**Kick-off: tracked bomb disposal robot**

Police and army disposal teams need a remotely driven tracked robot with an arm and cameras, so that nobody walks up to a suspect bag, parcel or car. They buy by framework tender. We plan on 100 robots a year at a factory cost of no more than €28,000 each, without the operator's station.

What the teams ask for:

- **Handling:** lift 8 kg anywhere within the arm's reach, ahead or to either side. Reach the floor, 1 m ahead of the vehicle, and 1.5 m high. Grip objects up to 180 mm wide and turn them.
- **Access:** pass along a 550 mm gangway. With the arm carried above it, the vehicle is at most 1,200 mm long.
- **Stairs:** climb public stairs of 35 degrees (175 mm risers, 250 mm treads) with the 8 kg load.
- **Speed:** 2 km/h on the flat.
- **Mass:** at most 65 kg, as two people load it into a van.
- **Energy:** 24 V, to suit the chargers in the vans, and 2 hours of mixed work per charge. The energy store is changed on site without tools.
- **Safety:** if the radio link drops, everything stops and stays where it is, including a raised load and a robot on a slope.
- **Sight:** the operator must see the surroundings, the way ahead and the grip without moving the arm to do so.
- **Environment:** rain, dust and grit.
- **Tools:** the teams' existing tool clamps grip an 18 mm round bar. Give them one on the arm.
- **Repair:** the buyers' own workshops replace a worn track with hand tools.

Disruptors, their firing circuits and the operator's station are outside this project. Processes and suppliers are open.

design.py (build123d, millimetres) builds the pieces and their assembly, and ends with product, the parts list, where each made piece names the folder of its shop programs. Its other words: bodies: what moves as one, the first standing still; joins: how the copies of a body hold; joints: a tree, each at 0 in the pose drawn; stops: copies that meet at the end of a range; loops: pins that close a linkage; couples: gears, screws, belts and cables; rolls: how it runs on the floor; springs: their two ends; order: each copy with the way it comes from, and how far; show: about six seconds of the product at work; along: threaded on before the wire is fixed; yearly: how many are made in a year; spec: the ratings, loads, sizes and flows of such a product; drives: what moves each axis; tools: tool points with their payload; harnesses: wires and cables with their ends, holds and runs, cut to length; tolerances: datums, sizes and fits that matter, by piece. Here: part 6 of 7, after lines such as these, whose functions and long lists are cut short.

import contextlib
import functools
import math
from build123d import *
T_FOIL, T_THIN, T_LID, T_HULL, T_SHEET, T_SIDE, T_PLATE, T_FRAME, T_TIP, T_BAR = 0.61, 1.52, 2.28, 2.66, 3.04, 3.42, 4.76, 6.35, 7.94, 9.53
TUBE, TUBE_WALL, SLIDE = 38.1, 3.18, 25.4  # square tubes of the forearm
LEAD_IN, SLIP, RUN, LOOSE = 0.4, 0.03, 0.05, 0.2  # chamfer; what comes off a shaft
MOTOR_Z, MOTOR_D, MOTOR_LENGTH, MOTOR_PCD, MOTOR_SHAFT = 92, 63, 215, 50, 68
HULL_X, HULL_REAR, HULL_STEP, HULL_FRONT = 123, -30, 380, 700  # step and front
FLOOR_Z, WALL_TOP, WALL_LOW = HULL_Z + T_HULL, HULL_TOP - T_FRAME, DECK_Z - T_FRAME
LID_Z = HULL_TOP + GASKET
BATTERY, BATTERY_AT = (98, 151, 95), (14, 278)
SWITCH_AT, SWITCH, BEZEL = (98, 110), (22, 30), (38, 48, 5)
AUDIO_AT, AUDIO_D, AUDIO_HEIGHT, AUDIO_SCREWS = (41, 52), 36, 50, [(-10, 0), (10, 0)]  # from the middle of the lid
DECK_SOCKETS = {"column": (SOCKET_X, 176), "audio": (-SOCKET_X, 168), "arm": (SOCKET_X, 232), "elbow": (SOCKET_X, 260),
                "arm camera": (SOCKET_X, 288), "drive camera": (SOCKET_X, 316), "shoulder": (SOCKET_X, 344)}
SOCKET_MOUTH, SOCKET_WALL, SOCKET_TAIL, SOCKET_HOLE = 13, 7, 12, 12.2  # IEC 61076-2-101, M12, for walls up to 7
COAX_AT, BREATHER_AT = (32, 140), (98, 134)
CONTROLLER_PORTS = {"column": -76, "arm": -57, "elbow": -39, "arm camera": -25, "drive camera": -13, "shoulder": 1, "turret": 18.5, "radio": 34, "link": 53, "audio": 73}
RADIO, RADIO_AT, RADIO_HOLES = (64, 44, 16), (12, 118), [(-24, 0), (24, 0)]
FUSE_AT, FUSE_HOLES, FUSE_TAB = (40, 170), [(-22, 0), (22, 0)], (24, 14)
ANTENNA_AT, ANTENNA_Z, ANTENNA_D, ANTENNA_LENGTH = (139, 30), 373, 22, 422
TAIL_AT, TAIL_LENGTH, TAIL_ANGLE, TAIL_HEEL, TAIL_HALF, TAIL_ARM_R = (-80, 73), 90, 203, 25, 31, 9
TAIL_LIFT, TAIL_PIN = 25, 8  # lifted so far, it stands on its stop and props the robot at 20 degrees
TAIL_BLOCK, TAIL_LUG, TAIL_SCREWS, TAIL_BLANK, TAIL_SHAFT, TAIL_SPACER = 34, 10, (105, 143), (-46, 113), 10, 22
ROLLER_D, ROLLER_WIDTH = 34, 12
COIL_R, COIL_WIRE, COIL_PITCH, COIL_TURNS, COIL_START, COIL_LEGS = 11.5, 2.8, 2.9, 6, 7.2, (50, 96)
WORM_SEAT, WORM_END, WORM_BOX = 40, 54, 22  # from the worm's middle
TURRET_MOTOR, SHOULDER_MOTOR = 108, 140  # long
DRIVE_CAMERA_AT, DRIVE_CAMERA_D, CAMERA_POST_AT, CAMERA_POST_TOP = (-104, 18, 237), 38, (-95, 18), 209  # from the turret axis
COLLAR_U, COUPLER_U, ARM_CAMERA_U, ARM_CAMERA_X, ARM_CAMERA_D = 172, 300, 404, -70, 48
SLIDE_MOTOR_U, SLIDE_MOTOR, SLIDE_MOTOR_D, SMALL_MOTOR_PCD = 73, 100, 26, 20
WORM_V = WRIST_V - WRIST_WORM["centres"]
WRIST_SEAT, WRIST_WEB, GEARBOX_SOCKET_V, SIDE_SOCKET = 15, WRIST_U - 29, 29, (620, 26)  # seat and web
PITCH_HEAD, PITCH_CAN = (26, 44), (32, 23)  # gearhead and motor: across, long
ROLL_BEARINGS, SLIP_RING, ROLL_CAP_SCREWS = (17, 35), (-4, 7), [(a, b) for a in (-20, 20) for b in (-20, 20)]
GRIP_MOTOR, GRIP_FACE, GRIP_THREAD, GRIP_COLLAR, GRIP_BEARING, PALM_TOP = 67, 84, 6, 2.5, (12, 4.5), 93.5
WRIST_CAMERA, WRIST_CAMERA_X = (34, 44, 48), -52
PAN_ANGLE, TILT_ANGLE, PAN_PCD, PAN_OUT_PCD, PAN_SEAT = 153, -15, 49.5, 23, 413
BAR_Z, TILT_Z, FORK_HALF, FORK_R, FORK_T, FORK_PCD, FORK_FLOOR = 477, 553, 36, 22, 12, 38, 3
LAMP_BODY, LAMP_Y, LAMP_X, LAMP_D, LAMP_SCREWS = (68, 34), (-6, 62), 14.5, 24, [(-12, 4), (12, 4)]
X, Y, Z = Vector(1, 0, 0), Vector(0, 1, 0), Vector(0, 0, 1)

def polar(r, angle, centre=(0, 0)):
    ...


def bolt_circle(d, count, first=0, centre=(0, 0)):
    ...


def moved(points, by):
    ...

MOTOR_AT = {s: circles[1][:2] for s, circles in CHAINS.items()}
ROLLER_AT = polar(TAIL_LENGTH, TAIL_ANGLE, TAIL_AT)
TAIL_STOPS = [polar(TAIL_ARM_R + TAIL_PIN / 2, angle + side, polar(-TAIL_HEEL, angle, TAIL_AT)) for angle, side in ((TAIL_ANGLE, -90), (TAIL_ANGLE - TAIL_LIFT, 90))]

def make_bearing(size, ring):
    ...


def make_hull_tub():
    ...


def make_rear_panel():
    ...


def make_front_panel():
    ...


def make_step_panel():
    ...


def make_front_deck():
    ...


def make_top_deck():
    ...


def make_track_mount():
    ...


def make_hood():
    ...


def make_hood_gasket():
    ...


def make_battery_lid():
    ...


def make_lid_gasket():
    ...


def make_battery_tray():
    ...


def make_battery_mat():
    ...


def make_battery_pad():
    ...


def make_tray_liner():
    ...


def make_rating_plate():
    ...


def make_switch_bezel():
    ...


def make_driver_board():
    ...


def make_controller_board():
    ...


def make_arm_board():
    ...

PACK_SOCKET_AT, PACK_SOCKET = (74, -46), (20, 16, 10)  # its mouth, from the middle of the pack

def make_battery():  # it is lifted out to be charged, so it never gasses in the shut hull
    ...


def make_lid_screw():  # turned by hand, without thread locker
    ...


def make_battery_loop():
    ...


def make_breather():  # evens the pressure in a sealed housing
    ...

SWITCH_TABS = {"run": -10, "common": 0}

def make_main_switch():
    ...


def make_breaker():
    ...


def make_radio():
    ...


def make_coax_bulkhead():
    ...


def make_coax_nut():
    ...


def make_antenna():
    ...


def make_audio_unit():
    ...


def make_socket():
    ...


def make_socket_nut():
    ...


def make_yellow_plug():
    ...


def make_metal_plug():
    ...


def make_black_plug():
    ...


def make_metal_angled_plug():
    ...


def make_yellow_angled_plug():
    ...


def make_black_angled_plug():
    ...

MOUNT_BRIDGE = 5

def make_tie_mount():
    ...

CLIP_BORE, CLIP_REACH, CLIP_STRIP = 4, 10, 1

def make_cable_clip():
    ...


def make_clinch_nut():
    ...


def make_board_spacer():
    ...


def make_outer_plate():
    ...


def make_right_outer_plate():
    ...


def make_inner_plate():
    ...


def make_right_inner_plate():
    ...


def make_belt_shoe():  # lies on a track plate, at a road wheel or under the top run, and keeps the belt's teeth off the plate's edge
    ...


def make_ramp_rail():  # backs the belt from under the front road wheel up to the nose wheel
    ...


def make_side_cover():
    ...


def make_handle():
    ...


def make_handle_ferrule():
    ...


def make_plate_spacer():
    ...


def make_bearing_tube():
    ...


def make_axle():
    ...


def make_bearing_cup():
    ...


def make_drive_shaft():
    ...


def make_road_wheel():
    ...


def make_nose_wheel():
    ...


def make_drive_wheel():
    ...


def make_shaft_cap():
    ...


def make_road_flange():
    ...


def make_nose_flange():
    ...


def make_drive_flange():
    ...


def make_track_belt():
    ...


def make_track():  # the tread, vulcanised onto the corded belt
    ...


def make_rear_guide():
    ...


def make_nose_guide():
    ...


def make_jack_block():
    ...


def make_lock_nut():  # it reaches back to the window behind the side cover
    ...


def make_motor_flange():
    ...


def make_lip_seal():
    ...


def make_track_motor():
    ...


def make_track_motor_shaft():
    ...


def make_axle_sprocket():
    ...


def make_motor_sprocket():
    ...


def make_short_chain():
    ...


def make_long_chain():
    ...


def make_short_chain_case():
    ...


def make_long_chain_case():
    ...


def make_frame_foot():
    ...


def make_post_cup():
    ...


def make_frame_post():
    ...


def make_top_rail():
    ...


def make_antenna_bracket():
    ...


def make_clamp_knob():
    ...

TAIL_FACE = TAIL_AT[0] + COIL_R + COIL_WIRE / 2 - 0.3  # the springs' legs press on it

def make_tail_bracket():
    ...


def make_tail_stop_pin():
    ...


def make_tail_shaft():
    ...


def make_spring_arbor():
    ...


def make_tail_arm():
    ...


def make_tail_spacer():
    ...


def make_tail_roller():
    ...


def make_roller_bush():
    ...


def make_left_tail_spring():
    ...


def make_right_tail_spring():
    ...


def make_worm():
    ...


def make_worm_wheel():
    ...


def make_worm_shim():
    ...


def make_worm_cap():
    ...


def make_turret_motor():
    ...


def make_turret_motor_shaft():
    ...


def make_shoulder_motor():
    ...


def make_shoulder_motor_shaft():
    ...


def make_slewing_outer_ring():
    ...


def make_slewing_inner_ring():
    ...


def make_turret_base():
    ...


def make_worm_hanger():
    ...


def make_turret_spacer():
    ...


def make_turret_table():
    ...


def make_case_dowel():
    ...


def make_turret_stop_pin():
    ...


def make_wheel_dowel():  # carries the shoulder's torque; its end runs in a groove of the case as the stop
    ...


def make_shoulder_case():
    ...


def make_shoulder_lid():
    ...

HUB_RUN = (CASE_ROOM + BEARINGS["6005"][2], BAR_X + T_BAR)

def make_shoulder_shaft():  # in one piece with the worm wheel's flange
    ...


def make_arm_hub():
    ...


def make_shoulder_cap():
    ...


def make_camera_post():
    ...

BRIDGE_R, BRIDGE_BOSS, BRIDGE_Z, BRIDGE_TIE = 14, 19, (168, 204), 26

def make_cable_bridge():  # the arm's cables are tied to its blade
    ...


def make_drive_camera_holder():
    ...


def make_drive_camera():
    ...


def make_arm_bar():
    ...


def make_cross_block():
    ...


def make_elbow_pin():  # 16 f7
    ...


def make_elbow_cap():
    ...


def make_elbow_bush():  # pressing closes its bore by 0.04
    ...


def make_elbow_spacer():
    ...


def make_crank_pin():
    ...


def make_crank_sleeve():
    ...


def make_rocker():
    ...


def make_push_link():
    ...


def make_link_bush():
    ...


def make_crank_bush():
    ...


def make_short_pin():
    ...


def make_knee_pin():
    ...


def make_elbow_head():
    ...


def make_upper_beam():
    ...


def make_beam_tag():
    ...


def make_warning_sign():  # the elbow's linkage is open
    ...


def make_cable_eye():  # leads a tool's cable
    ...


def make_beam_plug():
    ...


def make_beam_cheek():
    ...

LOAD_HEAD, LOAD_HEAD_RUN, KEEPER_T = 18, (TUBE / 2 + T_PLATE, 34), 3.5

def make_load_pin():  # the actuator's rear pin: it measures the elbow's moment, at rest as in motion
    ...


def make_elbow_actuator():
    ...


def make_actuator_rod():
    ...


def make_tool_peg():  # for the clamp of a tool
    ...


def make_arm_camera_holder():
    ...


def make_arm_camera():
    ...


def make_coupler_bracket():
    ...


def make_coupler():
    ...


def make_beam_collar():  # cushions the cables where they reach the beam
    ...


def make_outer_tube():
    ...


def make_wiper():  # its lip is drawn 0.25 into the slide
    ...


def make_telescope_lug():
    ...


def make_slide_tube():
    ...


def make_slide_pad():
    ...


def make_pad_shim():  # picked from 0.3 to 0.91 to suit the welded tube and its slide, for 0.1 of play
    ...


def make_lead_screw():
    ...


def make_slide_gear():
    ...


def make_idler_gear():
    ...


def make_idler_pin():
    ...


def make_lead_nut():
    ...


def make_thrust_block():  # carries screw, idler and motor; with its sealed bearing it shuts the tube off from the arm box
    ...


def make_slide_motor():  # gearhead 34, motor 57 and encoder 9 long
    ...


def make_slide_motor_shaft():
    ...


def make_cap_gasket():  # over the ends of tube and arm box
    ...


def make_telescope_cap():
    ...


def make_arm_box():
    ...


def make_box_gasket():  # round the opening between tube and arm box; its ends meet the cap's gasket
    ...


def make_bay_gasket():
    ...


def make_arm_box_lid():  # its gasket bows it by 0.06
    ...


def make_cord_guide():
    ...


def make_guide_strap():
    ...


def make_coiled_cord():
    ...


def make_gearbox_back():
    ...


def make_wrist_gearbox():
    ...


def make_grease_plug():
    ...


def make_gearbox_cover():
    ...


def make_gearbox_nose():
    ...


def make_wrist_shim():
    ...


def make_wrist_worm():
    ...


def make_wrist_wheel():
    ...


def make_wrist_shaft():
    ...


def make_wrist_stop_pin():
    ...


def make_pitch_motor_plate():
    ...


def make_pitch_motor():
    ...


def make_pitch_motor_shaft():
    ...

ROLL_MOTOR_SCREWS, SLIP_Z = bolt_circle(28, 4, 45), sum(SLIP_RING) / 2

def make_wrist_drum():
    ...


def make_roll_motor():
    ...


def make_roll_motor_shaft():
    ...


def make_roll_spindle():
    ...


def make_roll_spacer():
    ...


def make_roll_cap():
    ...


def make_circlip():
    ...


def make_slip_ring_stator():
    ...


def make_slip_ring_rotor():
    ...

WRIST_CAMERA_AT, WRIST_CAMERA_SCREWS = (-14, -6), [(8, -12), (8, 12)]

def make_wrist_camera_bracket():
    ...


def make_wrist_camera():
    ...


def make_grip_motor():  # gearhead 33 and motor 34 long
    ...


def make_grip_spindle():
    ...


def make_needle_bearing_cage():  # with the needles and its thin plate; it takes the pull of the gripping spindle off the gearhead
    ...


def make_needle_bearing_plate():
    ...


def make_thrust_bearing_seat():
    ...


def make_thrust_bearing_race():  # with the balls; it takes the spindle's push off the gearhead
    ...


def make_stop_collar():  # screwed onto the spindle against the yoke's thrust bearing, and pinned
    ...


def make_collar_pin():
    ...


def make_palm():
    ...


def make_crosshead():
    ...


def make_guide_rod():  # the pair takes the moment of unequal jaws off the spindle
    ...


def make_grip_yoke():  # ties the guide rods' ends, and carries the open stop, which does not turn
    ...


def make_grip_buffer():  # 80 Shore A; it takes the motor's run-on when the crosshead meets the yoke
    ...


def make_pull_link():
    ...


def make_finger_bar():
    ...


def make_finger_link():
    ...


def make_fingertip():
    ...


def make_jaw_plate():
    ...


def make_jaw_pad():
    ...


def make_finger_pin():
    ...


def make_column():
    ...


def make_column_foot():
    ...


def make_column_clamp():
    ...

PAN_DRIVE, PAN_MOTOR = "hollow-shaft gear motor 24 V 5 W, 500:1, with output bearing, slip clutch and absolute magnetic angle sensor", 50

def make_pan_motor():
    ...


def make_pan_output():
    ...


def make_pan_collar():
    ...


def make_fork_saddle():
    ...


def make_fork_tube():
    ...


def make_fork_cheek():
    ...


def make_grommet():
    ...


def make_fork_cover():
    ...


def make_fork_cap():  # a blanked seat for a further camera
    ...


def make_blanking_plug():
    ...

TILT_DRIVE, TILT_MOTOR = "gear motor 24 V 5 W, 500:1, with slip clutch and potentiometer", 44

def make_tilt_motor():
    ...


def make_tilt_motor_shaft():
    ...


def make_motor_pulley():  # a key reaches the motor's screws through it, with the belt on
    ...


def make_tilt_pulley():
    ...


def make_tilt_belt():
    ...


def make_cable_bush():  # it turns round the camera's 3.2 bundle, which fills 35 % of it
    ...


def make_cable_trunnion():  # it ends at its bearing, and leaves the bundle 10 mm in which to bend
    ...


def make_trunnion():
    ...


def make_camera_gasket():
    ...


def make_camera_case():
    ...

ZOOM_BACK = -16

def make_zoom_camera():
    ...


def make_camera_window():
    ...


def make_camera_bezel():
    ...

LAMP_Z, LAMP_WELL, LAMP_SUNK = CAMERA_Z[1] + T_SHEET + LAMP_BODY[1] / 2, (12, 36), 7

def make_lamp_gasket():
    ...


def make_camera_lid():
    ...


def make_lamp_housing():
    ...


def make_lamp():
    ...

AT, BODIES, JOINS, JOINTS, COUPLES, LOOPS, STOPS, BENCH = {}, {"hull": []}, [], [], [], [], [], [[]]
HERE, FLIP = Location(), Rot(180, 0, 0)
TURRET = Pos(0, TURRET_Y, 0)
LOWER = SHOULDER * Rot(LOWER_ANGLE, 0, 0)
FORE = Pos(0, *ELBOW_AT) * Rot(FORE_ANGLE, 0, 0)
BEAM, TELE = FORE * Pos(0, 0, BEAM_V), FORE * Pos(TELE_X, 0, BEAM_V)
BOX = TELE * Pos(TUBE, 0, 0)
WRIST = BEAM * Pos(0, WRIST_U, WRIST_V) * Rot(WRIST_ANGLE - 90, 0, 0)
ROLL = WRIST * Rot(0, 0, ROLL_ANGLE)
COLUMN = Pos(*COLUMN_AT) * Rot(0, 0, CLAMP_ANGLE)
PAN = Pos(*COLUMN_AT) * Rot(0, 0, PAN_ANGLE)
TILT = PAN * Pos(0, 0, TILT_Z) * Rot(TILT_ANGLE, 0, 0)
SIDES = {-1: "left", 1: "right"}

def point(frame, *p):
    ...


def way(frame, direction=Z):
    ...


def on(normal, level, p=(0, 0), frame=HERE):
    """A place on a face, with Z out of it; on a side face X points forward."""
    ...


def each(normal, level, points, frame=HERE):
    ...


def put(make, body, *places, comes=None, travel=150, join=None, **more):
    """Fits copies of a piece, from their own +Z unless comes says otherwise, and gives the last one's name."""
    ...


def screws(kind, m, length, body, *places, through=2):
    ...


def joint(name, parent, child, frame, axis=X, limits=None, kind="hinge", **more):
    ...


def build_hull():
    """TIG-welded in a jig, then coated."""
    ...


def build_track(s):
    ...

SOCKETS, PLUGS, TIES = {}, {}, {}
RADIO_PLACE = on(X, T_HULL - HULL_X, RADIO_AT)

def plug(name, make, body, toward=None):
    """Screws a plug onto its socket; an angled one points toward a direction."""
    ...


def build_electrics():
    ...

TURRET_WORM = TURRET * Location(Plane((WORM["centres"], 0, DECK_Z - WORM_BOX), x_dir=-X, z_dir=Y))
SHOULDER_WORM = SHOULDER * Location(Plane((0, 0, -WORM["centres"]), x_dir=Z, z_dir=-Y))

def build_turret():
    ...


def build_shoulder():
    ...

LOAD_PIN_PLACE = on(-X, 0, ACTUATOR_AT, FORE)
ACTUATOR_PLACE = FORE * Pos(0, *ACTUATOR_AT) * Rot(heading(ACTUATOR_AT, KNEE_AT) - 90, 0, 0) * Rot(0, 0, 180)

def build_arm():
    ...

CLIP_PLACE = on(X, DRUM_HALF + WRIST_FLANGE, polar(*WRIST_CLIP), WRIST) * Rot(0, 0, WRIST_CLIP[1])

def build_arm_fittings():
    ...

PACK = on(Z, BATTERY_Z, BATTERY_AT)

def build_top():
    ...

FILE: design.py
def build_tail():
    bracket = put(make_tail_bracket, "hull", on(X, 0), comes=-Y)
    screws("Cap", 6, 40, "hull", *each(-Y, TAIL_FACE + 4, [(0, z) for z in TAIL_SCREWS]))
    screws("Cap", 4, 6, "hull", on(-X, -TAIL_BLOCK / 2, TAIL_BLANK))
    put(make_tail_stop_pin, "hull", *each(X, -35, TAIL_STOPS), travel=60, join=(bracket, "press"))
    put(make_tail_shaft, "tail", on(X, 0, TAIL_AT))
    for s, spring in zip(SIDES, (make_left_tail_spring, make_right_tail_spring)):
        put(make_spring_arbor, "tail", on(X * -s, s * TAIL_HALF, TAIL_AT), comes=X * s)
        put(spring, "hull", on(X, s * COIL_START, TAIL_AT), comes=X * s)
    put(make_tail_spacer, "tail", on(X, 0, ROLLER_AT), comes=-Y)
    for s in SIDES:
        roller, outside = f"{SIDES[s]} tail roller", s * (TAIL_HALF + T_PLATE)
        put(make_tail_arm, "tail", on(X, outside - (s + 1) * T_PLATE / 2, TAIL_AT) * Rot(0, 0, TAIL_ANGLE), comes=X * s, travel=60)
        screws("Button", 6, 16, "tail", on(X * s, outside, TAIL_AT))
        put(make_tail_roller, roller, on(X * s, outside + s * LOOSE, ROLLER_AT))
        put(make_roller_bush, "tail", on(X * s, outside, ROLLER_AT))
        screws("Button", 6, 30, "tail", on(X * s, outside + s * (ROLLER_WIDTH + 2), ROLLER_AT))
        joint(roller, "tail", roller, Pos(outside + s * ROLLER_WIDTH / 2, *ROLLER_AT))
    joint("tail", "hull", "tail", Pos(0, *TAIL_AT), -X, (0, TAIL_LIFT))


def build_plugs():
    plug("column", make_yellow_angled_plug, "hull", Y - X)
    plug("column foot", make_metal_angled_plug, "hull", -X)
    plug("audio", make_black_angled_plug, "hull", -X)
    for name in list(DECK_SOCKETS)[2:]:  # these stand beside the battery's lid, which lifts straight out past them
        plug(name, make_black_plug, "hull")
    plug("drive camera back", make_yellow_angled_plug, "turret", -Z)
    plug("coupler", make_yellow_plug, "forearm")
    plug("coupler rear", make_metal_plug, "forearm")
    plug("telescope", make_black_angled_plug, "forearm", Vector(way(TELE, -Y)))
    plug("wrist", make_yellow_angled_plug, "slide", Vector(way(TELE, -Z)))
    plug("coil out", make_yellow_plug, "forearm")
    plug("coil in", make_yellow_plug, "slide")
    put(make_coiled_cord, "forearm", TELE, in_place="threaded", join=(PLUGS["coil out"][0], "solder"))  # and into the plug on the slide


build_hull()
build_electrics()
build_turret()
build_shoulder()
build_arm()
build_arm_fittings()
for track_side in SIDES:
    build_track(track_side)
build_top()
build_tail()
build_plugs()


# ================================================================ wiring
def motor_pins(axis, *feedback, rail="+5V"):
    return [rail, "GND"] * bool(feedback) + [f"{axis}_{name}" for name in (*feedback, "M1", "M2")]


def ssi_pins(axis, rail):
    """Two RS-422 pairs, then the encoder's supply and the motor."""
    return [f"{axis}_{line}_{side}" for line in ("CLOCK", "DATA") for side in "PN"] + [rail, "GND"] + motor_pins(axis)


PINS = {"supply": ["GND", "+24V"],
        "link": ["GND"] * 4 + ["BUS_A", "BUS_B"] + ["+24VA"] * 4 + ["+24VL", "RUN"],
        **{f"{side} motor": motor_pins(side.upper()) for side in SIDES.values()},
        **{f"{side} feedback": ["+24VB", "BRAKE"] + motor_pins(side.upper(), "A", "B")[:4] for side in SIDES.values()},
        "turret": ssi_pins("TURRET", "+5VT"), "shoulder": ssi_pins("SHOULDER", "+5VS"),
        "elbow": motor_pins("ELBOW", "POT", "LOAD", rail="+5VE"), "load pin": ["+5VE", "GND", "ELBOW_LOAD"],
        **{name: motor_pins(name.upper(), "POT", rail="+5VH") for name in ("pan", "tilt")},
        "slide": motor_pins("SLIDE", "A", "B"),
        "pitch": ["+24VP", "GND", "PITCH_SPEED", "PITCH_DIR", "PITCH_PULSE"],
        "roll": motor_pins("ROLL") + ["+24VK", "ROLL_BRAKE"],
        **{f"{name} camera": [rail, "GND", f"{name.upper()}_VIDEO"] for name, rail in (("arm", "+12VC"), ("drive", "+12VD"), ("wrist", "+12VW"))},
        "radio": ["+12VR", "GND", "RADIO_TX", "RADIO_RX", "VIDEO", "SPEAKER", "MICROPHONE", "GND"],
        "audio": ["+12VS", "GND", "SPEAKER", "MICROPHONE"],
        "column": motor_pins("TILT") + motor_pins("PAN", "POT", rail="+5VH") + ["TILT_POT", "+12VH", "HEAD_VIDEO", "ZOOM", "LAMPS"],
        "arm": ["BUS_A", "BUS_B", "WRIST_VIDEO", "+12VW", "+24VF", "+24VF", "GND", "GND"]}
PINS["wrist"] = PINS["roll"] + motor_pins("GRIP") + PINS["wrist camera"]
PINS["coil"] = PINS["pitch"] + PINS["wrist"]
AMPS = {"+24V": 20, "BATTERY": 20, "FUSED": 20, "+24VA": 3.8, "+24VF": 2.55, "+24VL": 1.5, "+24VP": 1.3, "+24VB": 0.4, "BRAKE": 0.4, "+24VK": 0.1, "ROLL_BRAKE": 0.1,  # in each wire
        "+12V": 0.25, "+12VR": 0.5, "+12VH": 0.6, "+5VS": 0.1, "+5VT": 0.1, "LAMPS": 0.35, "LEFT_M": 10, "RIGHT_M": 10,
        "SHOULDER_M": 4, "ELBOW_M": 3.8, "TURRET_M": 1.7, "SLIDE_M": 1.9, "ROLL_M": 1, "GRIP_M": 0.8, "PAN_M": 0.3, "TILT_M": 0.3}
GAUGES = [(12, "AWG12 silicone"), (5, "AWG16 silicone"), (3, "AWG20 PTFE"), (2.2, "AWG22 PTFE"), (1.2, "AWG24 PTFE")]  # over so many amps
SIGNAL_WIRE = "AWG28 PTFE"
COLOURS = ["white", "brown", "green", "yellow", "grey", "pink", "blue", "orange", "violet"] * 2
HYBRID_AMPS = 6  # M12, Y-coded: pins 1 to 4 take two screened pairs, and pins 5 to 8 so many amps each
ELBOW_PINS = (1, 2, 3, 4, 7, 8)  # of the elbow's socket and plug: its motor has the same pair as the shoulder's
DRIVER_PORTS, ARM_PORTS = ["supply", "link", "left motor", "left feedback", "right motor", "right feedback"], ["arm", "slide", "coil"]
HARNESSES = []


def amps(net, nets):
    if net == "GND":
        return round(sum(amps(n, nets) for n in nets if n[0] == "+") / nets.count("GND"), 2)
    return AMPS.get(net, AMPS.get(net[:-1], 0.02))


def colour(net, k):
    return "black" if net == "GND" else "red" if net.startswith("+24") or AMPS.get(net) == 20 else COLOURS[k]


def wires(nets, a, b, at_a=None, thinnest=SIGNAL_WIRE, pins=None):
    """A wire for each pin of b, or for these pins of it; at a they lie in a row, or each takes the pin of its net among at_a."""
    return [[net, f"{a}.{(at_a.index(net) if at_a else k) + 1}", f"{b}.{pins[k] if pins else k + 1}",
             next((size for over, size in GAUGES if amps(net, nets) > over), thinnest) + " " + colour(net, k), amps(net, nets)] for k, net in enumerate(nets)]


def end(copy, by, place, **more):
    return {"on": copy, "by": by, "at": point(place), "out": way(place), "row": way(place, X), **more}


def cluster(copy, by, place, ways, d=4, **more):
    """Wires that leave on a small circle."""
    return end(copy, by, place, pins={str(k + 1): point(place, *p) for k, p in enumerate(bolt_circle(d, ways))}, **more)


def behind(name, ways, by="lead"):
    """The back of a panel socket."""
    copy, place = SOCKETS[name]
    return cluster(copy, by, on(-Z, -SOCKET_TAIL, frame=place), ways, 6)


def plugged(name, ways, **more):
    return end(SOCKETS[name][0], f"M12 {ways}", PLUGS[name][1], drawn=PLUGS[name][0], keyed="coding and coloured ring", **more)


def port(board_name, ports, name, **more):
    return {"board": f"{board_name} board-1", "ref": f"J{list(ports).index(name) + 1}", "keyed": "marker sleeve and branch length", **more}


def controller(name):
    return port("Controller", CONTROLLER_PORTS, name, after="Controller board-1")


def hold(frame, p, along, **by):
    return {**by, "at": point(frame, *p), "along": way(frame, along.normalized())}


def led(frame, *points):
    return [point(frame, *p) for p in points]


def harness(name, after, ends, runs, holds=(), cover="braid", **cores):
    """Bundles of more than two wires are covered all the way, except inside the arm's small housings."""
    runs = [{"via": via, "cover": cover} for via in runs] if cover and len(cores.get("wires", ())) > 2 else runs
    HARNESSES.append({"name": name, **({"after": after} if after else {}), "ends": ends, "holds": dict(holds), "runs": runs, **cores})


def tied(name, d, **more):
    """A bundle of this diameter on its tie mount."""
    return hold(TIES[name][1], (0, 0, MOUNT_BRIDGE + d / 2 + 0.2), X, tie=TIES[name][0], **more)


def jumper(name, after, nets, a, b, *route, cover="braid", thinnest=SIGNAL_WIRE, **holds):
    harness(name, after, {"a": a, "b": b}, [["a", *route, "b"]], holds, cover, wires=wires(nets, "a", "b", thinnest=thinnest))


def outer_cable(name, nets, kind, d, a, b, route, pins=None, heavy=(), **holds):
    """A cable with a core for each net; those on the heavy pins have 0.5 mm2."""
    cores = [[net, str(at), str(at), colour(net, k) + " 0.5 mm2" * (at in heavy), amps(net, nets)] for k, (net, at) in enumerate(zip(nets, pins or range(1, len(nets) + 1)))]
    harness(name, None, {"a": a, "b": b}, [["a", *route, "b"]], holds, cables=[{"kind": kind, "d": d, "from": "a", "to": "b", "cores": cores}])


def coax(name, after, a, b, *route, **holds):
    harness(name, after, {"a": a, "b": b}, [["a", *route, "b"]], holds, cables=[{"kind": "coax", "d": 3, "from": "a", "to": "b", "amps": 0.1}])


def wire_power():
    pack = end("Battery-1", "XT60", on(-Y, PACK_SOCKET_AT[1], (PACK_SOCKET_AT[0], BATTERY[2] + PACK_SOCKET[2] / 2), PACK))
    breaker = {s: end("Breaker-1", "spade 6.3", on(X * s, FUSE_AT[0] + s * FUSE_TAB[0], (FUSE_AT[1], WALL_TOP - FUSE_TAB[1]))) for s in SIDES}
    switch = {name: end("Main switch-1", "spade 6.3", on(Y, HULL_REAR + 28, (SWITCH_AT[0], SWITCH_AT[1] + z))) for name, z in SWITCH_TABS.items()}
    jumper("Switch lead", "Battery-1", ["FUSED"], breaker[-1], switch["common"], 110, [-12, 152, 134], [14, 115, 138], "tie", 130, [45, 58, 134], [88, 44, 114], tie=tied("switch", 4.6))
    harness("Supply", "Battery-1", {"board": port("Driver", DRIVER_PORTS, "supply"), "pack": pack, "switch": switch["run"], "breaker": breaker[1]},
            [["board", 135, [10, 38, 115], [-14, 36, 134], "tie", 235, [-32, 125, 131], [-42, 165, 130], [-15, 192, 133], [55, 191, 138], "pack"],
             ["pack", 62, [98, 192, 145], "breaker"], ["board", 125, [32, 44, 112], [80, 30, 104], "switch"]],
            {"tie": tied("supply", 4.6)}, None,
            wires=[["GND", "board.1", "pack.1", "AWG12 silicone black", 20], ["BATTERY", "pack.2", "breaker.1", "AWG12 silicone red", 20],
                   ["+24V", "board.2", "switch.1", "AWG12 silicone red", 20]])
    for k, (s, route) in enumerate({-1: [66, [110, 68, 92]], 1: [165, [-110, 140, 120], [-106, 95, 131], [-102, 56, 112]]}.items(), 1):
        side, rear = SIDES[s], on(X * -s, s * (HULL_X - MOTOR_LENGTH), (MOTOR_AT[s][0] - 10, MOTOR_Z))
        power, feedback = PINS[f"{side} motor"], PINS[f"{side} feedback"]
        harness(f"{side.title()} motor", "Battery mat-1",
                {"motor": cluster(f"Track motor-{k}", "lead", rear, 8, 8), **{name: port("Driver", DRIVER_PORTS, f"{side} {kind}") for name, kind in (("power", "motor"), ("feedback", "feedback"))}},
                [["motor", *route, "fork"], ["fork", 48, "power"], ["fork", 50, "feedback"]], {"fork": hold(HERE, (-s * 84, 46, 96), X)},
                wires=wires(power, "motor", "power") + wires(feedback, "motor", "feedback", power + feedback))

def wire_hull():
    early, empty = "Battery mat-1", f"Socket nut-{len(DECK_SOCKETS)}"  # the sockets' leads are laid while both decks are open
    jumper("Link", early, PINS["link"], controller("link"), port("Driver", DRIVER_PORTS, "link"), 85, [53, 134, 158], [53, 112, 143], "tie", 115, [38, 45, 132], tie=tied("link", 5.6))
    jumper("Radio lead", early, PINS["radio"], controller("radio"), end("Radio-1", "JST PH 8", on(Z, RADIO[2], (14, 10), RADIO_PLACE)),
           140, [32, 128, 158], [10, 112, 149], [-42, 106, 149], "tie", 95, [-60, 42, 138], tie=tied("radio", 3.2))
    jumper("Column lead", empty, PINS["column"], controller("column"), behind("column", 12), 100, [-80, 130, 153], [-98, 160, 136])
    jumper("Audio lead", empty, PINS["audio"], controller("audio"), behind("audio", 4), 95, [78, 128, 153], [99, 155, 136])
    coax("Radio coax", early, end("Radio-1", "SMA", on(Z, RADIO[2], (-18, 12), RADIO_PLACE)), end("Coax bulkhead-1", "SMA", on(-X, HULL_X - 10, COAX_AT)), 65, "tie", 150, tie=tied("coax", 3))
    coax("Antenna coax", None, end("Coax bulkhead-1", "SMA", on(X, HULL_X + 8, COAX_AT)), end("Antenna-1", "SMA", on(-Z, ANTENNA_Z - 3, ANTENNA_AT)),
         235, [163, 31, 175], [157, 30, 230], [141, 30, 305])
    drops = {"arm": (65, 1, 50), "elbow": (75, 1, 75), "arm camera": (90, 2, 55), "drive camera": (100, 2, 80), "shoulder": (110, 3, 65)}  # from the board; tie; to the socket
    ends = {"motor": end("Turret motor-1", "Micro-Fit 2x4", on(X, 19.7, (0, WORM_END + TURRET_MOTOR - 16), TURRET_WORM)), "turret port": controller("turret")}
    holds = {f"tie {k}": tied(f"tie {k}", d) for k, d in enumerate((8.4, 7, 6.5, 4.7, 4.7), 1)}
    trunk = ["fan", 75, [-100, 184, 124], "tie 1", 60, "tie 2", 60, "tie 3", 170, [-112, 380, 70], "tie 4", 155, "tie 5", 190, [-70, 660, 66], "motor"]
    runs = [trunk, ["turret port", 125, [CONTROLLER_PORTS["turret"] - 2, 130, 152], "fan"]]
    cores = wires(PINS["turret"], "turret port", "motor")
    for name, (lead_in, tie, drop) in drops.items():
        pins = ELBOW_PINS if name == "elbow" else range(1, len(PINS[name]) + 1)
        ends.update({name: behind(name, max(pins)), f"{name} port": controller(name)})
        runs += [[f"{name} port", lead_in, [CONTROLLER_PORTS[name] - 2, 130, 152], "fan"], [f"tie {tie}", drop, name]]
        cores += wires(PINS[name], f"{name} port", name, pins=pins)
    pairs = [{"kind": "4x0.08 screened twisted-pair cable", "d": 2.8, "from": f"{name} port", "to": to,  # the encoders' clock and data
              "cores": [[net, str(k), str(k), COLOURS[k - 1], amps(net, PINS[name])] for k, net in enumerate(PINS[name][:4], 1)]}
             for name, to in (("turret", "motor"), ("shoulder", "shoulder"))]
    harness("Deck", empty, ends, runs, {**holds, "fan": hold(HERE, (-70, 160, 138), Y - X)},
            wires=[w for w in cores if not w[0].endswith(("_P", "_N"))], cables=pairs)


def wire_outside():
    def on_bridge(d, z):
        return hold(TURRET, (CAMERA_POST_AT[0] + BRIDGE_R + d / 2, CAMERA_POST_AT[1] + BRIDGE_TIE, z), Y, tie="Cable bridge-1")

    def on_bar(d, along, v):
        return hold(LOWER, (-HUB_RUN[1] - d / 2, along, v), Y, tie="Arm bar-1")

    video, rim = "3x0.14 screened robot cable", TUBE / 2 + 4
    hybrid, power = "8x0.14 screened twisted-pair robot cable", range(5, 9)
    # The five cables rise beside the battery's lid, one arch inside the other, and turn inward only ahead of it
    outer_cable("Arm cable", PINS["arm"], hybrid, 6.8, plugged("arm", 8, amps=HYBRID_AMPS), plugged("telescope", 8, amps=HYBRID_AMPS),
                [490, [-110, 280, 310], [-108, 385, 300], [-80, 480, 200], "bridge", 380, [-76, 660, 225], [-74, 625, 300], [-60, 530, 335], "bar",
                 365, [-54, 445, 412], [5, 425, 420], [66, 430, 480]],
                heavy=power, bridge=on_bridge(6.8, 175), bar=on_bar(6.8, 190, 13))
    outer_cable("Elbow cable", PINS["elbow"], "6x0.14 screened twisted-pair robot cable", 6.2, plugged("elbow", 8, amps=HYBRID_AMPS),
                cluster("Elbow actuator-1", "lead", on(Z, 124, (0, 32), ACTUATOR_PLACE), 8),
                [465, [-112, 300, 300], [-112, 390, 305], [-84, 485, 212], "bridge", 320, [-72, 630, 228], [-68, 600, 290], [-60, 535, 335], "bar",
                 355, [-70, 430, 500], [-52, 445, 590], "collar", 180],
                pins=ELBOW_PINS, heavy=power, bridge=on_bridge(6.2, 187), bar=on_bar(6.2, 200, 1), collar=hold(BEAM, (-rim - 3.1, COLLAR_U, -10), Y, tie="Beam collar-1"))
    outer_cable("Load pin lead", PINS["load pin"], "3x0.08 screened robot cable", 2.8, cluster("Load pin-1", "lead", on(X, LOAD_HEAD / 2, (0, LOAD_HEAD_RUN[1] - 4), LOAD_PIN_PLACE), 4, 2),
                end("Elbow actuator-1", "M8 4", on(-Z, 14, (0, 39), ACTUATOR_PLACE)), [145, *led(FORE, (-31, 440, 18), (-18, 464, 4), (0, 445, -9))], pins=(1, 3, 4))
    outer_cable("Arm camera cable", PINS["arm camera"], video, 4, plugged("arm camera", 4), plugged("coupler", 4),
                [420, [-110, 320, 288], [-112, 400, 295], [-88, 490, 218], "bridge", 275, [-68, 610, 235], [-70, 578, 305], "bar", 400, [-80, 418, 510], [-60, 432, 600], "collar",
                 270, *led(BEAM, (-27, 285, 22), (-36, 352, 32), (-18, 376, 35))],
                bridge=on_bridge(4, 198), bar=on_bar(4, 210, -10), collar=hold(BEAM, (-rim - 2, COLLAR_U, 14), Y, tie="Beam collar-1"))
    outer_cable("Arm camera lead", PINS["arm camera"], "grey " + video, 4, cluster("Arm camera-1", "lead", on(-Y, ARM_CAMERA_U - 40, (ARM_CAMERA_X, 0), BEAM), 3), plugged("coupler rear", 4),
                [300, *led(BEAM, (-76, 265, 0), (-72, 200, 0), (-25, 200, 28))])
    outer_cable("Drive camera cable", PINS["drive camera"], video, 4, plugged("drive camera", 4), plugged("drive camera back", 4), [385, [-108, 345, 275], [-100, 405, 262], [-96, 450, 175]])
    outer_cable("Shoulder cable", PINS["shoulder"], hybrid, 6.8, plugged("shoulder", 8, amps=HYBRID_AMPS),
                cluster("Shoulder motor-1", "lead", on(X, 20, (0, WORM_END + 40), SHOULDER_WORM * Rot(0, 0, 60)), 8), [345, [-102, 385, 290], [-70, 465, 250]], heavy=power)
    outer_cable("Column cable", PINS["column"], "12x0.14 screened cable", 5.8, plugged("column", 12), plugged("column foot", 12), [195, [-170, 215, 200], [-215, 175, 232]])
    outer_cable("Audio cable", PINS["audio"], "4x0.14 screened cable", 4.2, plugged("audio", 4),
                cluster("Audio unit-1", "lead", on(-Y, -AUDIO_D / 2, (0, 20), on(Z, LID_Z + T_LID, moved([AUDIO_AT], BATTERY_AT)[0])), 4), [170, [50, 200, 179]])


def wire_arm():
    open_box = "@arm box"
    jumper("Arm board feed", open_box, PINS["arm"], behind("telescope", 8), port("Arm", ARM_PORTS, "arm"),
           120, *led(BOX, (6, 98, -28), (12, 120, -18), (12, 160, -18), (6, 178, -17)), cover=None, thinnest="AWG26 PTFE")
    jumper("Slide motor lead", open_box, PINS["slide"], cluster("Slide motor-1", "lead", on(Y, SLIDE_MOTOR_U + SLIDE_MOTOR, (7, 6), BOX), 6), port("Arm", ARM_PORTS, "slide"),
           90, *led(BOX, (10, 183, 10), (-4, 186, 12), (-12, 178, 6), (-12, 181, -14)), cover=None)
    jumper("Coil feed", open_box, PINS["coil"], port("Arm", ARM_PORTS, "coil"), behind("coil out", len(PINS["coil"])),
           90, *led(BOX, (-4, 130, -18), (-12, 138, -17), (-10, 165, -19), (-3, 177, -14)), cover=None)
    harness("Wrist gearbox", SOCKETS["wrist"][0],
            {"coil": behind("coil in", len(PINS["coil"]), "solder"), "wrist": behind("wrist", len(PINS["wrist"])),
             "motor": cluster("Pitch motor-1", "lead", on(Z, WORM_V + PITCH_CAN[0] / 2, (0, WRIST_WEB - PITCH_HEAD[1] - 5), TELE), 5)},
            [["coil", 110, *led(TELE, (7, 628, 26), (6, 660, 24), (0, 656, 12), (0, 632, 14)), "motor"], ["coil", 105, *led(TELE, (6, 624, 36), (3, 660, 38), (-4, 655, 28), (0, 630, 26)), "wrist"]],
            cover=None, wires=wires(PINS["pitch"], "coil", "motor") + wires(PINS["wrist"], "coil", "wrist", [None] * len(PINS["pitch"]) + PINS["wrist"]))
    units = {"roll": ("Roll motor-1", on(-X, -21, (0, -54), WRIST), PINS["roll"]), "ring": ("Slip ring stator-1", on(-X, -19, (0, SLIP_Z), WRIST), motor_pins("GRIP")),
             "camera": ("Wrist camera-1", on(-Z, WRIST_CAMERA_AT[1] - WRIST_CAMERA[2] / 2, (WRIST_CAMERA_X - 6, 0), WRIST), PINS["wrist camera"])}
    routes = [["plug", 180, *led(TELE, (-38, 650, -24), (-27, 705, -24), (-29, 742, 5)), "clip", 75, *led(WRIST, (32, 2, -37), (20, 19, -42)), "tie"],
              ["tie", 50, *led(WRIST, (-28, 10, -50)), "roll"], ["tie", 90, *led(WRIST, (-28, 16, -34), (-32, 4, -4)), "ring"], ["tie", 75, *led(WRIST, (-45, 8, -44)), "camera"]]
    harness("Wrist", None, {"plug": plugged("wrist", 12, fitted_in_place=True), **{name: cluster(copy, "lead" if name == "ring" else "solder", place, len(nets), 2) for name, (copy, place, nets) in units.items()}},
            routes, {"clip": hold(CLIP_PLACE, (CLIP_REACH, 0, CLIP_BORE / 2 + CLIP_STRIP), Y, by="Cable clip-1"), "tie": hold(WRIST, (0, 23, -42), X, by="glue", on="Roll motor-1")},
            "sleeve", wires=[w for name, (_, _, nets) in units.items() for w in wires(nets, "plug", name, PINS["wrist"])])
    jumper("Grip motor lead", "@roll spindle", motor_pins("GRIP"), cluster("Slip ring rotor-1", "lead", on(Z, SLIP_RING[1], (0, 9.7), ROLL), 2, 1.2),
           cluster("Grip motor-1", "solder", on(-Z, GRIP_FACE - GRIP_MOTOR, (-4, 0), ROLL), 2, 2),
           105, *led(ROLL, *[(*polar(9.5 - 0.3 * k, -90 * k), SLIP_RING[1] + 5 + 0.4 * k) for k in range(6)]))  # soldered outside the spindle, then coiled behind the motor


def wire_column():
    column, lamp, zoom = PINS["column"], ["+12VH", "LAMPS"], ["+12VH", "GND", "HEAD_VIDEO", "ZOOM"]
    ends = {"foot": behind("column foot", 12, "solder"), "pan": cluster("Pan motor-1", "solder", on(-Z, PAN_SEAT - PAN_MOTOR, (-13, 0), COLUMN), 5),
            "tilt": cluster("Tilt motor-1", "solder", on(-X, FORK_HALF - TILT_MOTOR, (0, BAR_Z + 5), PAN), 5), "zoom": end("Zoom camera-1", "JST GH 4", on(-Y, ZOOM_BACK, (0, -18), TILT)),
            **{f"{side} lamp": cluster(f"Lamp-{k}", "solder", on(-Y, LAMP_Y[1] - 20, (s * (LAMP_X - 3), LAMP_Z), TILT), 2, 2) for k, (s, side) in enumerate(SIDES.items(), 1)}}
    pocket = -FORK_HALF - FORK_FLOOR
    holds = {"tube": hold(PAN, (-14, 0, BAR_Z - 14), X, by="glue", on="Fork tube-1", after="Fork tube-1"), "cheek": tied("cheek", 3.2, after="Tilt belt-1"), "case": tied("case", 3.2)}
    runs = [["foot", 170, *led(COLUMN, (12, 8, 315), (0, 15, 325), (-15, 0, 332), (0, -15, 338), (8, 0, 342)), "pan"],
            ["foot", 240, *led(COLUMN, (-12, -5, 305), (5, -15, 316), (15, 5, 330)), *led(PAN, (0, 0, 360), (0, 0, 450)), "tube", 70, *led(PAN, (-30, 0, BAR_Z - 2), (pocket - 3, 0, BAR_Z)), "cheek",
             110, *led(PAN, (pocket - 6.5, 0, TILT_Z - 10), (pocket - 1, 0, TILT_Z), (-25, 0, TILT_Z)), *led(TILT, (-20, -20, 0)), "case", 55, *led(TILT, (17, -28, -10)), "zoom"],
            ["tube", 60, *led(PAN, (-28, 8, BAR_Z - 4)), "tilt"],
            *(["case", 140, *led(TILT, (14, -26, 18), (14 * s, 0, 23), (3 * s, 22, 38)), f"{side} lamp"] for s, side in SIDES.items())]
    harness("Camera head", TIES["case"][0], ends, runs, holds,
            wires=[w for name, nets in (("pan", PINS["pan"]), ("tilt", PINS["tilt"]), ("zoom", zoom), ("left lamp", lamp), ("right lamp", lamp)) for w in wires(nets, "foot", name, column)])


wire_power()
wire_hull()
wire_outside()
wire_arm()
wire_column()


if __name__ == "__main__":
    assembly = Compound(children=[
        *[place * make_hull_tub() for place in AT["Hull tub"]],  # Hull tub
        *[place * make_clinch_nut() for place in AT["Clinch nut"]],  # Clinch nut
        *[place * make_battery_tray() for place in AT["Battery tray"]],  # Battery tray
        *[place * make_rear_panel() for place in AT["Rear panel"]],  # Rear panel
        *[place * make_front_panel() for place in AT["Front panel"]],  # Front panel
        *[place * make_step_panel() for place in AT["Step panel"]],  # Step panel
        *[place * make_front_deck() for place in AT["Front deck"]],  # Front deck
        *[place * make_top_deck() for place in AT["Top deck"]],  # Top deck
        *[place * make_track_mount() for place in AT["Track mount"]],  # Track mount
        *[place * make_radio() for place in AT["Radio"]],  # Radio
        *[place * make_breaker() for place in AT["Breaker"]],  # Breaker
        *[place * make_driver_board() for place in AT["Driver board"]],  # Driver board
        *[place * make_tie_mount() for place in AT["Tie mount"]],  # Tie mount
        *[place * make_main_switch() for place in AT["Main switch"]],  # Main switch
        *[place * make_switch_bezel() for place in AT["Switch bezel"]],  # Switch bezel
        *[place * make_rating_plate() for place in AT["Rating plate"]],  # Rating plate
        *[place * make_breather() for place in AT["Breather"]],  # Breather
        *[place * make_coax_bulkhead() for place in AT["Coax bulkhead"]],  # Coax bulkhead
        *[place * make_coax_nut() for place in AT["Coax nut"]],  # Coax nut
        *[place * make_socket() for place in AT["Socket"]],  # Socket
        *[place * make_socket_nut() for place in AT["Socket nut"]],  # Socket nut
        *[place * make_turret_base() for place in AT["Turret base"]],  # Turret base
        *[place * make_worm_hanger() for place in AT["Worm hanger"]],  # Worm hanger
        *[place * make_slewing_outer_ring() for place in AT["Slewing outer ring"]],  # Slewing outer ring
        *[place * make_slewing_inner_ring() for place in AT["Slewing inner ring"]],  # Slewing inner ring
        *[place * make_turret_table() for place in AT["Turret table"]],  # Turret table
        *[place * make_case_dowel() for place in AT["Case dowel"]],  # Case dowel
        *[place * make_turret_stop_pin() for place in AT["Turret stop pin"]],  # Turret stop pin
        *[place * make_camera_post() for place in AT["Camera post"]],  # Camera post
        *[place * make_turret_spacer() for place in AT["Turret spacer"]],  # Turret spacer
        *[place * make_worm_wheel() for place in AT["Worm wheel"]],  # Worm wheel
        *[place * make_worm() for place in AT["Worm"]],  # Worm
        *[place * make_worm_shim() for place in AT["Worm shim"]],  # Worm shim
        *[place * make_worm_cap() for place in AT["Worm cap"]],  # Worm cap
        *[place * make_turret_motor() for place in AT["Turret motor"]],  # Turret motor
        *[place * make_turret_motor_shaft() for place in AT["Turret motor shaft"]],  # Turret motor shaft
        *[place * make_shoulder_case() for place in AT["Shoulder case"]],  # Shoulder case
        *[place * make_shoulder_shaft() for place in AT["Shoulder shaft"]],  # Shoulder shaft
        *[place * make_wheel_dowel() for place in AT["Wheel dowel"]],  # Wheel dowel
        *[place * make_shoulder_lid() for place in AT["Shoulder lid"]],  # Shoulder lid
        *[place * make_shoulder_motor() for place in AT["Shoulder motor"]],  # Shoulder motor
        *[place * make_shoulder_motor_shaft() for place in AT["Shoulder motor shaft"]],  # Shoulder motor shaft
        *[place * make_arm_hub() for place in AT["Arm hub"]],  # Arm hub
        *[place * make_arm_bar() for place in AT["Arm bar"]],  # Arm bar
        *[place * make_shoulder_cap() for place in AT["Shoulder cap"]],  # Shoulder cap
        *[place * make_cross_block() for place in AT["Cross block"]],  # Cross block
        *[place * make_elbow_pin() for place in AT["Elbow pin"]],  # Elbow pin
        *[place * make_elbow_spacer() for place in AT["Elbow spacer"]],  # Elbow spacer
        *[place * make_crank_sleeve() for place in AT["Crank sleeve"]],  # Crank sleeve
        *[place * make_push_link() for place in AT["Push link"]],  # Push link
        *[place * make_crank_bush() for place in AT["Crank bush"]],  # Crank bush
        *[place * make_link_bush() for place in AT["Link bush"]],  # Link bush
        *[place * make_crank_pin() for place in AT["Crank pin"]],  # Crank pin
        *[place * make_elbow_head() for place in AT["Elbow head"]],  # Elbow head
        *[place * make_upper_beam() for place in AT["Upper beam"]],  # Upper beam
        *[place * make_beam_collar() for place in AT["Beam collar"]],  # Beam collar
        *[place * make_beam_plug() for place in AT["Beam plug"]],  # Beam plug
        *[place * make_elbow_bush() for place in AT["Elbow bush"]],  # Elbow bush
        *[place * make_beam_cheek() for place in AT["Beam cheek"]],  # Beam cheek
        *[place * make_elbow_actuator() for place in AT["Elbow actuator"]],  # Elbow actuator
        *[place * make_actuator_rod() for place in AT["Actuator rod"]],  # Actuator rod
        *[place * make_load_pin() for place in AT["Load pin"]],  # Load pin
        *[place * make_rocker() for place in AT["Rocker"]],  # Rocker
        *[place * make_short_pin() for place in AT["Short pin"]],  # Short pin
        *[place * make_knee_pin() for place in AT["Knee pin"]],  # Knee pin
        *[place * make_elbow_cap() for place in AT["Elbow cap"]],  # Elbow cap
        *[place * make_tool_peg() for place in AT["Tool peg"]],  # Tool peg
        *[place * make_outer_tube() for place in AT["Outer tube"]],  # Outer tube
        *[place * make_telescope_lug() for place in AT["Telescope lug"]],  # Telescope lug
        *[place * make_pad_shim() for place in AT["Pad shim"]],  # Pad shim
        *[place * make_slide_pad() for place in AT["Slide pad"]],  # Slide pad
        *[place * make_slide_tube() for place in AT["Slide tube"]],  # Slide tube
        *[place * make_lead_screw() for place in AT["Lead screw"]],  # Lead screw
        *[place * make_lead_nut() for place in AT["Lead nut"]],  # Lead nut
        *[place * make_thrust_block() for place in AT["Thrust block"]],  # Thrust block
        *[place * make_idler_pin() for place in AT["Idler pin"]],  # Idler pin
        *[place * make_slide_motor() for place in AT["Slide motor"]],  # Slide motor
        *[place * make_slide_motor_shaft() for place in AT["Slide motor shaft"]],  # Slide motor shaft
        *[place * make_idler_gear() for place in AT["Idler gear"]],  # Idler gear
        *[place * make_slide_gear() for place in AT["Slide gear"]],  # Slide gear
        *[place * make_wiper() for place in AT["Wiper"]],  # Wiper
        *[place * make_arm_box() for place in AT["Arm box"]],  # Arm box
        *[place * make_box_gasket() for place in AT["Box gasket"]],  # Box gasket
        *[place * make_telescope_cap() for place in AT["Telescope cap"]],  # Telescope cap
        *[place * make_cap_gasket() for place in AT["Cap gasket"]],  # Cap gasket
        *[place * make_arm_box_lid() for place in AT["Arm box lid"]],  # Arm box lid
        *[place * make_bay_gasket() for place in AT["Bay gasket"]],  # Bay gasket
        *[place * make_board_spacer() for place in AT["Board spacer"]],  # Board spacer
        *[place * make_arm_board() for place in AT["Arm board"]],  # Arm board
        *[place * make_wrist_gearbox() for place in AT["Wrist gearbox"]],  # Wrist gearbox
        *[place * make_grease_plug() for place in AT["Grease plug"]],  # Grease plug
        *[place * make_wrist_drum() for place in AT["Wrist drum"]],  # Wrist drum
        *[place * make_roll_motor() for place in AT["Roll motor"]],  # Roll motor
        *[place * make_roll_motor_shaft() for place in AT["Roll motor shaft"]],  # Roll motor shaft
        *[place * make_roll_spindle() for place in AT["Roll spindle"]],  # Roll spindle
        *[place * make_roll_cap() for place in AT["Roll cap"]],  # Roll cap
        *[place * make_roll_spacer() for place in AT["Roll spacer"]],  # Roll spacer
        *[place * make_circlip() for place in AT["Circlip"]],  # Circlip
        *[place * make_slip_ring_stator() for place in AT["Slip ring stator"]],  # Slip ring stator
        *[place * make_slip_ring_rotor() for place in AT["Slip ring rotor"]],  # Slip ring rotor
        *[place * make_palm() for place in AT["Palm"]],  # Palm
        *[place * make_guide_rod() for place in AT["Guide rod"]],  # Guide rod
        *[place * make_needle_bearing_cage() for place in AT["Needle bearing cage"]],  # Needle bearing cage
        *[place * make_needle_bearing_plate() for place in AT["Needle bearing plate"]],  # Needle bearing plate
        *[place * make_thrust_bearing_seat() for place in AT["Thrust bearing seat"]],  # Thrust bearing seat
        *[place * make_thrust_bearing_race() for place in AT["Thrust bearing race"]],  # Thrust bearing race
        *[place * make_grip_motor() for place in AT["Grip motor"]],  # Grip motor
        *[place * make_grip_spindle() for place in AT["Grip spindle"]],  # Grip spindle
        *[place * make_crosshead() for place in AT["Crosshead"]],  # Crosshead
        *[place * make_grip_yoke() for place in AT["Grip yoke"]],  # Grip yoke
        *[place * make_grip_buffer() for place in AT["Grip buffer"]],  # Grip buffer
        *[place * make_stop_collar() for place in AT["Stop collar"]],  # Stop collar
        *[place * make_collar_pin() for place in AT["Collar pin"]],  # Collar pin
        *[place * make_pull_link() for place in AT["Pull link"]],  # Pull link
        *[place * make_finger_bar() for place in AT["Finger bar"]],  # Finger bar
        *[place * make_finger_link() for place in AT["Finger link"]],  # Finger link
        *[place * make_fingertip() for place in AT["Fingertip"]],  # Fingertip
        *[place * make_jaw_plate() for place in AT["Jaw plate"]],  # Jaw plate
        *[place * make_jaw_pad() for place in AT["Jaw pad"]],  # Jaw pad
        *[place * make_finger_pin() for place in AT["Finger pin"]],  # Finger pin
        *[place * make_wrist_shaft() for place in AT["Wrist shaft"]],  # Wrist shaft
        *[place * make_wrist_stop_pin() for place in AT["Wrist stop pin"]],  # Wrist stop pin
        *[place * make_cable_clip() for place in AT["Cable clip"]],  # Cable clip
        *[place * make_wrist_camera_bracket() for place in AT["Wrist camera bracket"]],  # Wrist camera bracket
        *[place * make_wrist_camera() for place in AT["Wrist camera"]],  # Wrist camera
        *[place * make_wrist_wheel() for place in AT["Wrist wheel"]],  # Wrist wheel
        *[place * make_wrist_worm() for place in AT["Wrist worm"]],  # Wrist worm
        *[place * make_wrist_shim() for place in AT["Wrist shim"]],  # Wrist shim
        *[place * make_gearbox_nose() for place in AT["Gearbox nose"]],  # Gearbox nose
        *[place * make_gearbox_cover() for place in AT["Gearbox cover"]],  # Gearbox cover
        *[place * make_shaft_cap() for place in AT["Shaft cap"]],  # Shaft cap
        *[place * make_pitch_motor_plate() for place in AT["Pitch motor plate"]],  # Pitch motor plate
        *[place * make_pitch_motor() for place in AT["Pitch motor"]],  # Pitch motor
        *[place * make_pitch_motor_shaft() for place in AT["Pitch motor shaft"]],  # Pitch motor shaft
        *[place * make_gearbox_back() for place in AT["Gearbox back"]],  # Gearbox back
        *[place * make_arm_camera_holder() for place in AT["Arm camera holder"]],  # Arm camera holder
        *[place * make_arm_camera() for place in AT["Arm camera"]],  # Arm camera
        *[place * make_coupler_bracket() for place in AT["Coupler bracket"]],  # Coupler bracket
        *[place * make_coupler() for place in AT["Coupler"]],  # Coupler
        *[place * make_cable_eye() for place in AT["Cable eye"]],  # Cable eye
        *[place * make_beam_tag() for place in AT["Beam tag"]],  # Beam tag
        *[place * make_warning_sign() for place in AT["Warning sign"]],  # Warning sign
        *[place * make_cord_guide() for place in AT["Cord guide"]],  # Cord guide
        *[place * make_guide_strap() for place in AT["Guide strap"]],  # Guide strap
        *[place * make_cable_bridge() for place in AT["Cable bridge"]],  # Cable bridge
        *[place * make_drive_camera_holder() for place in AT["Drive camera holder"]],  # Drive camera holder
        *[place * make_drive_camera() for place in AT["Drive camera"]],  # Drive camera
        *[place * make_motor_flange() for place in AT["Motor flange"]],  # Motor flange
        *[place * make_track_motor() for place in AT["Track motor"]],  # Track motor
        *[place * make_track_motor_shaft() for place in AT["Track motor shaft"]],  # Track motor shaft
        *[place * make_lip_seal() for place in AT["Lip seal"]],  # Lip seal
        *[place * make_inner_plate() for place in AT["Inner plate"]],  # Inner plate
        *[place * make_bearing_cup() for place in AT["Bearing cup"]],  # Bearing cup

        *[place * make_belt_shoe() for place in AT["Belt shoe"]],  # Belt shoe
        *[place * make_ramp_rail() for place in AT["Ramp rail"]],  # Ramp rail
        *[place * make_plate_spacer() for place in AT["Plate spacer"]],  # Plate spacer
        *[place * make_bearing_tube() for place in AT["Bearing tube"]],  # Bearing tube
        *[place * make_drive_shaft() for place in AT["Drive shaft"]],  # Drive shaft
        *[place * make_axle() for place in AT["Axle"]],  # Axle
        *[place * make_drive_wheel() for place in AT["Drive wheel"]],  # Drive wheel
        *[place * make_road_wheel() for place in AT["Road wheel"]],  # Road wheel
        *[place * make_nose_wheel() for place in AT["Nose wheel"]],  # Nose wheel
        *[place * make_drive_flange() for place in AT["Drive flange"]],  # Drive flange
        *[place * make_road_flange() for place in AT["Road flange"]],  # Road flange
        *[place * make_nose_flange() for place in AT["Nose flange"]],  # Nose flange
        *[place * make_rear_guide() for place in AT["Rear guide"]],  # Rear guide
        *[place * make_nose_guide() for place in AT["Nose guide"]],  # Nose guide
        *[place * make_jack_block() for place in AT["Jack block"]],  # Jack block
        *[place * make_lock_nut() for place in AT["Lock nut"]],  # Lock nut
        *[place * make_motor_sprocket() for place in AT["Motor sprocket"]],  # Motor sprocket
        *[place * make_axle_sprocket() for place in AT["Axle sprocket"]],  # Axle sprocket
        *[place * make_short_chain() for place in AT["Short chain"]],  # Short chain
        *[place * make_short_chain_case() for place in AT["Short chain case"]],  # Short chain case
        *[place * make_outer_plate() for place in AT["Outer plate"]],  # Outer plate
        *[place * make_handle_ferrule() for place in AT["Handle ferrule"]],  # Handle ferrule
        *[place * make_handle() for place in AT["Handle"]],  # Handle
        *[place * make_track_belt() for place in AT["Track belt"]],  # Track belt
        *[place * make_track() for place in AT["Track"]],  # Track
        *[place * make_side_cover() for place in AT["Side cover"]],  # Side cover
        *[place * make_right_inner_plate() for place in AT["Right inner plate"]],  # Right inner plate
        *[place * make_long_chain() for place in AT["Long chain"]],  # Long chain
        *[place * make_long_chain_case() for place in AT["Long chain case"]],  # Long chain case
        *[place * make_right_outer_plate() for place in AT["Right outer plate"]],  # Right outer plate
        *[place * make_battery_mat() for place in AT["Battery mat"]],  # Battery mat
        *[place * make_tray_liner() for place in AT["Tray liner"]],  # Tray liner
        *[place * make_battery() for place in AT["Battery"]],  # Battery
        *[place * make_battery_loop() for place in AT["Battery loop"]],  # Battery loop
        *[place * make_controller_board() for place in AT["Controller board"]],  # Controller board
        *[place * make_lid_gasket() for place in AT["Lid gasket"]],  # Lid gasket
        *[place * make_battery_lid() for place in AT["Battery lid"]],  # Battery lid
        *[place * make_battery_pad() for place in AT["Battery pad"]],  # Battery pad
        *[place * make_audio_unit() for place in AT["Audio unit"]],  # Audio unit
        *[place * make_lid_screw() for place in AT["Lid screw"]],  # Lid screw
        *[place * make_hood_gasket() for place in AT["Hood gasket"]],  # Hood gasket
        *[place * make_hood() for place in AT["Hood"]],  # Hood
        *[place * make_frame_foot() for place in AT["Frame foot"]],  # Frame foot
        *[place * make_post_cup() for place in AT["Post cup"]],  # Post cup
        *[place * make_frame_post() for place in AT["Frame post"]],  # Frame post
        *[place * make_column() for place in AT["Column"]],  # Column
        *[place * make_column_clamp() for place in AT["Column clamp"]],  # Column clamp
        *[place * make_pan_motor() for place in AT["Pan motor"]],  # Pan motor
        *[place * make_pan_output() for place in AT["Pan output"]],  # Pan output
        *[place * make_pan_collar() for place in AT["Pan collar"]],  # Pan collar
        *[place * make_fork_tube() for place in AT["Fork tube"]],  # Fork tube
        *[place * make_fork_saddle() for place in AT["Fork saddle"]],  # Fork saddle
        *[place * make_fork_cheek() for place in AT["Fork cheek"]],  # Fork cheek
        *[place * make_grommet() for place in AT["Grommet"]],  # Grommet
        *[place * make_camera_case() for place in AT["Camera case"]],  # Camera case
        *[place * make_zoom_camera() for place in AT["Zoom camera"]],  # Zoom camera
        *[place * make_camera_window() for place in AT["Camera window"]],  # Camera window
        *[place * make_camera_bezel() for place in AT["Camera bezel"]],  # Camera bezel
        *[place * make_cable_trunnion() for place in AT["Cable trunnion"]],  # Cable trunnion
        *[place * make_trunnion() for place in AT["Trunnion"]],  # Trunnion
        *[place * make_cable_bush() for place in AT["Cable bush"]],  # Cable bush
        *[place * make_camera_gasket() for place in AT["Camera gasket"]],  # Camera gasket
        *[place * make_camera_lid() for place in AT["Camera lid"]],  # Camera lid
        *[place * make_lamp_gasket() for place in AT["Lamp gasket"]],  # Lamp gasket
        *[place * make_lamp_housing() for place in AT["Lamp housing"]],  # Lamp housing
        *[place * make_lamp() for place in AT["Lamp"]],  # Lamp
        *[place * make_tilt_motor() for place in AT["Tilt motor"]],  # Tilt motor
        *[place * make_tilt_motor_shaft() for place in AT["Tilt motor shaft"]],  # Tilt motor shaft
        *[place * make_motor_pulley() for place in AT["Motor pulley"]],  # Motor pulley
        *[place * make_tilt_pulley() for place in AT["Tilt pulley"]],  # Tilt pulley
        *[place * make_tilt_belt() for place in AT["Tilt belt"]],  # Tilt belt
        *[place * make_fork_cover() for place in AT["Fork cover"]],  # Fork cover
        *[place * make_fork_cap() for place in AT["Fork cap"]],  # Fork cap
        *[place * make_blanking_plug() for place in AT["Blanking plug"]],  # Blanking plug
        *[place * make_column_foot() for place in AT["Column foot"]],  # Column foot
        *[place * make_antenna_bracket() for place in AT["Antenna bracket"]],  # Antenna bracket
        *[place * make_clamp_knob() for place in AT["Clamp knob"]],  # Clamp knob
        *[place * make_top_rail() for place in AT["Top rail"]],  # Top rail
        *[place * make_antenna() for place in AT["Antenna"]],  # Antenna
        *[place * make_tail_bracket() for place in AT["Tail bracket"]],  # Tail bracket
        *[place * make_tail_stop_pin() for place in AT["Tail stop pin"]],  # Tail stop pin
        *[place * make_tail_shaft() for place in AT["Tail shaft"]],  # Tail shaft
        *[place * make_spring_arbor() for place in AT["Spring arbor"]],  # Spring arbor
        *[place * make_left_tail_spring() for place in AT["Left tail spring"]],  # Left tail spring
        *[place * make_right_tail_spring() for place in AT["Right tail spring"]],  # Right tail spring
        *[place * make_tail_spacer() for place in AT["Tail spacer"]],  # Tail spacer
        *[place * make_tail_arm() for place in AT["Tail arm"]],  # Tail arm
        *[place * make_tail_roller() for place in AT["Tail roller"]],  # Tail roller
        *[place * make_roller_bush() for place in AT["Roller bush"]],  # Roller bush
        *[place * make_yellow_angled_plug() for place in AT["Yellow angled plug"]],  # Yellow angled plug
        *[place * make_metal_angled_plug() for place in AT["Metal angled plug"]],  # Metal angled plug
        *[place * make_black_angled_plug() for place in AT["Black angled plug"]],  # Black angled plug
        *[place * make_black_plug() for place in AT["Black plug"]],  # Black plug
        *[place * make_yellow_plug() for place in AT["Yellow plug"]],  # Yellow plug
        *[place * make_metal_plug() for place in AT["Metal plug"]],  # Metal plug
        *[place * make_coiled_cord() for place in AT["Coiled cord"]],  # Coiled cord
        *[place * make_bearing("6001", "inner") for place in AT["Bearing 6001 inner"]],  # Bearing 6001 inner
        *[place * make_bearing("6001", "outer") for place in AT["Bearing 6001 outer"]],  # Bearing 6001 outer
        *[place * make_bearing("6002", "inner") for place in AT["Bearing 6002 inner"]],  # Bearing 6002 inner
        *[place * make_bearing("6002", "outer") for place in AT["Bearing 6002 outer"]],  # Bearing 6002 outer
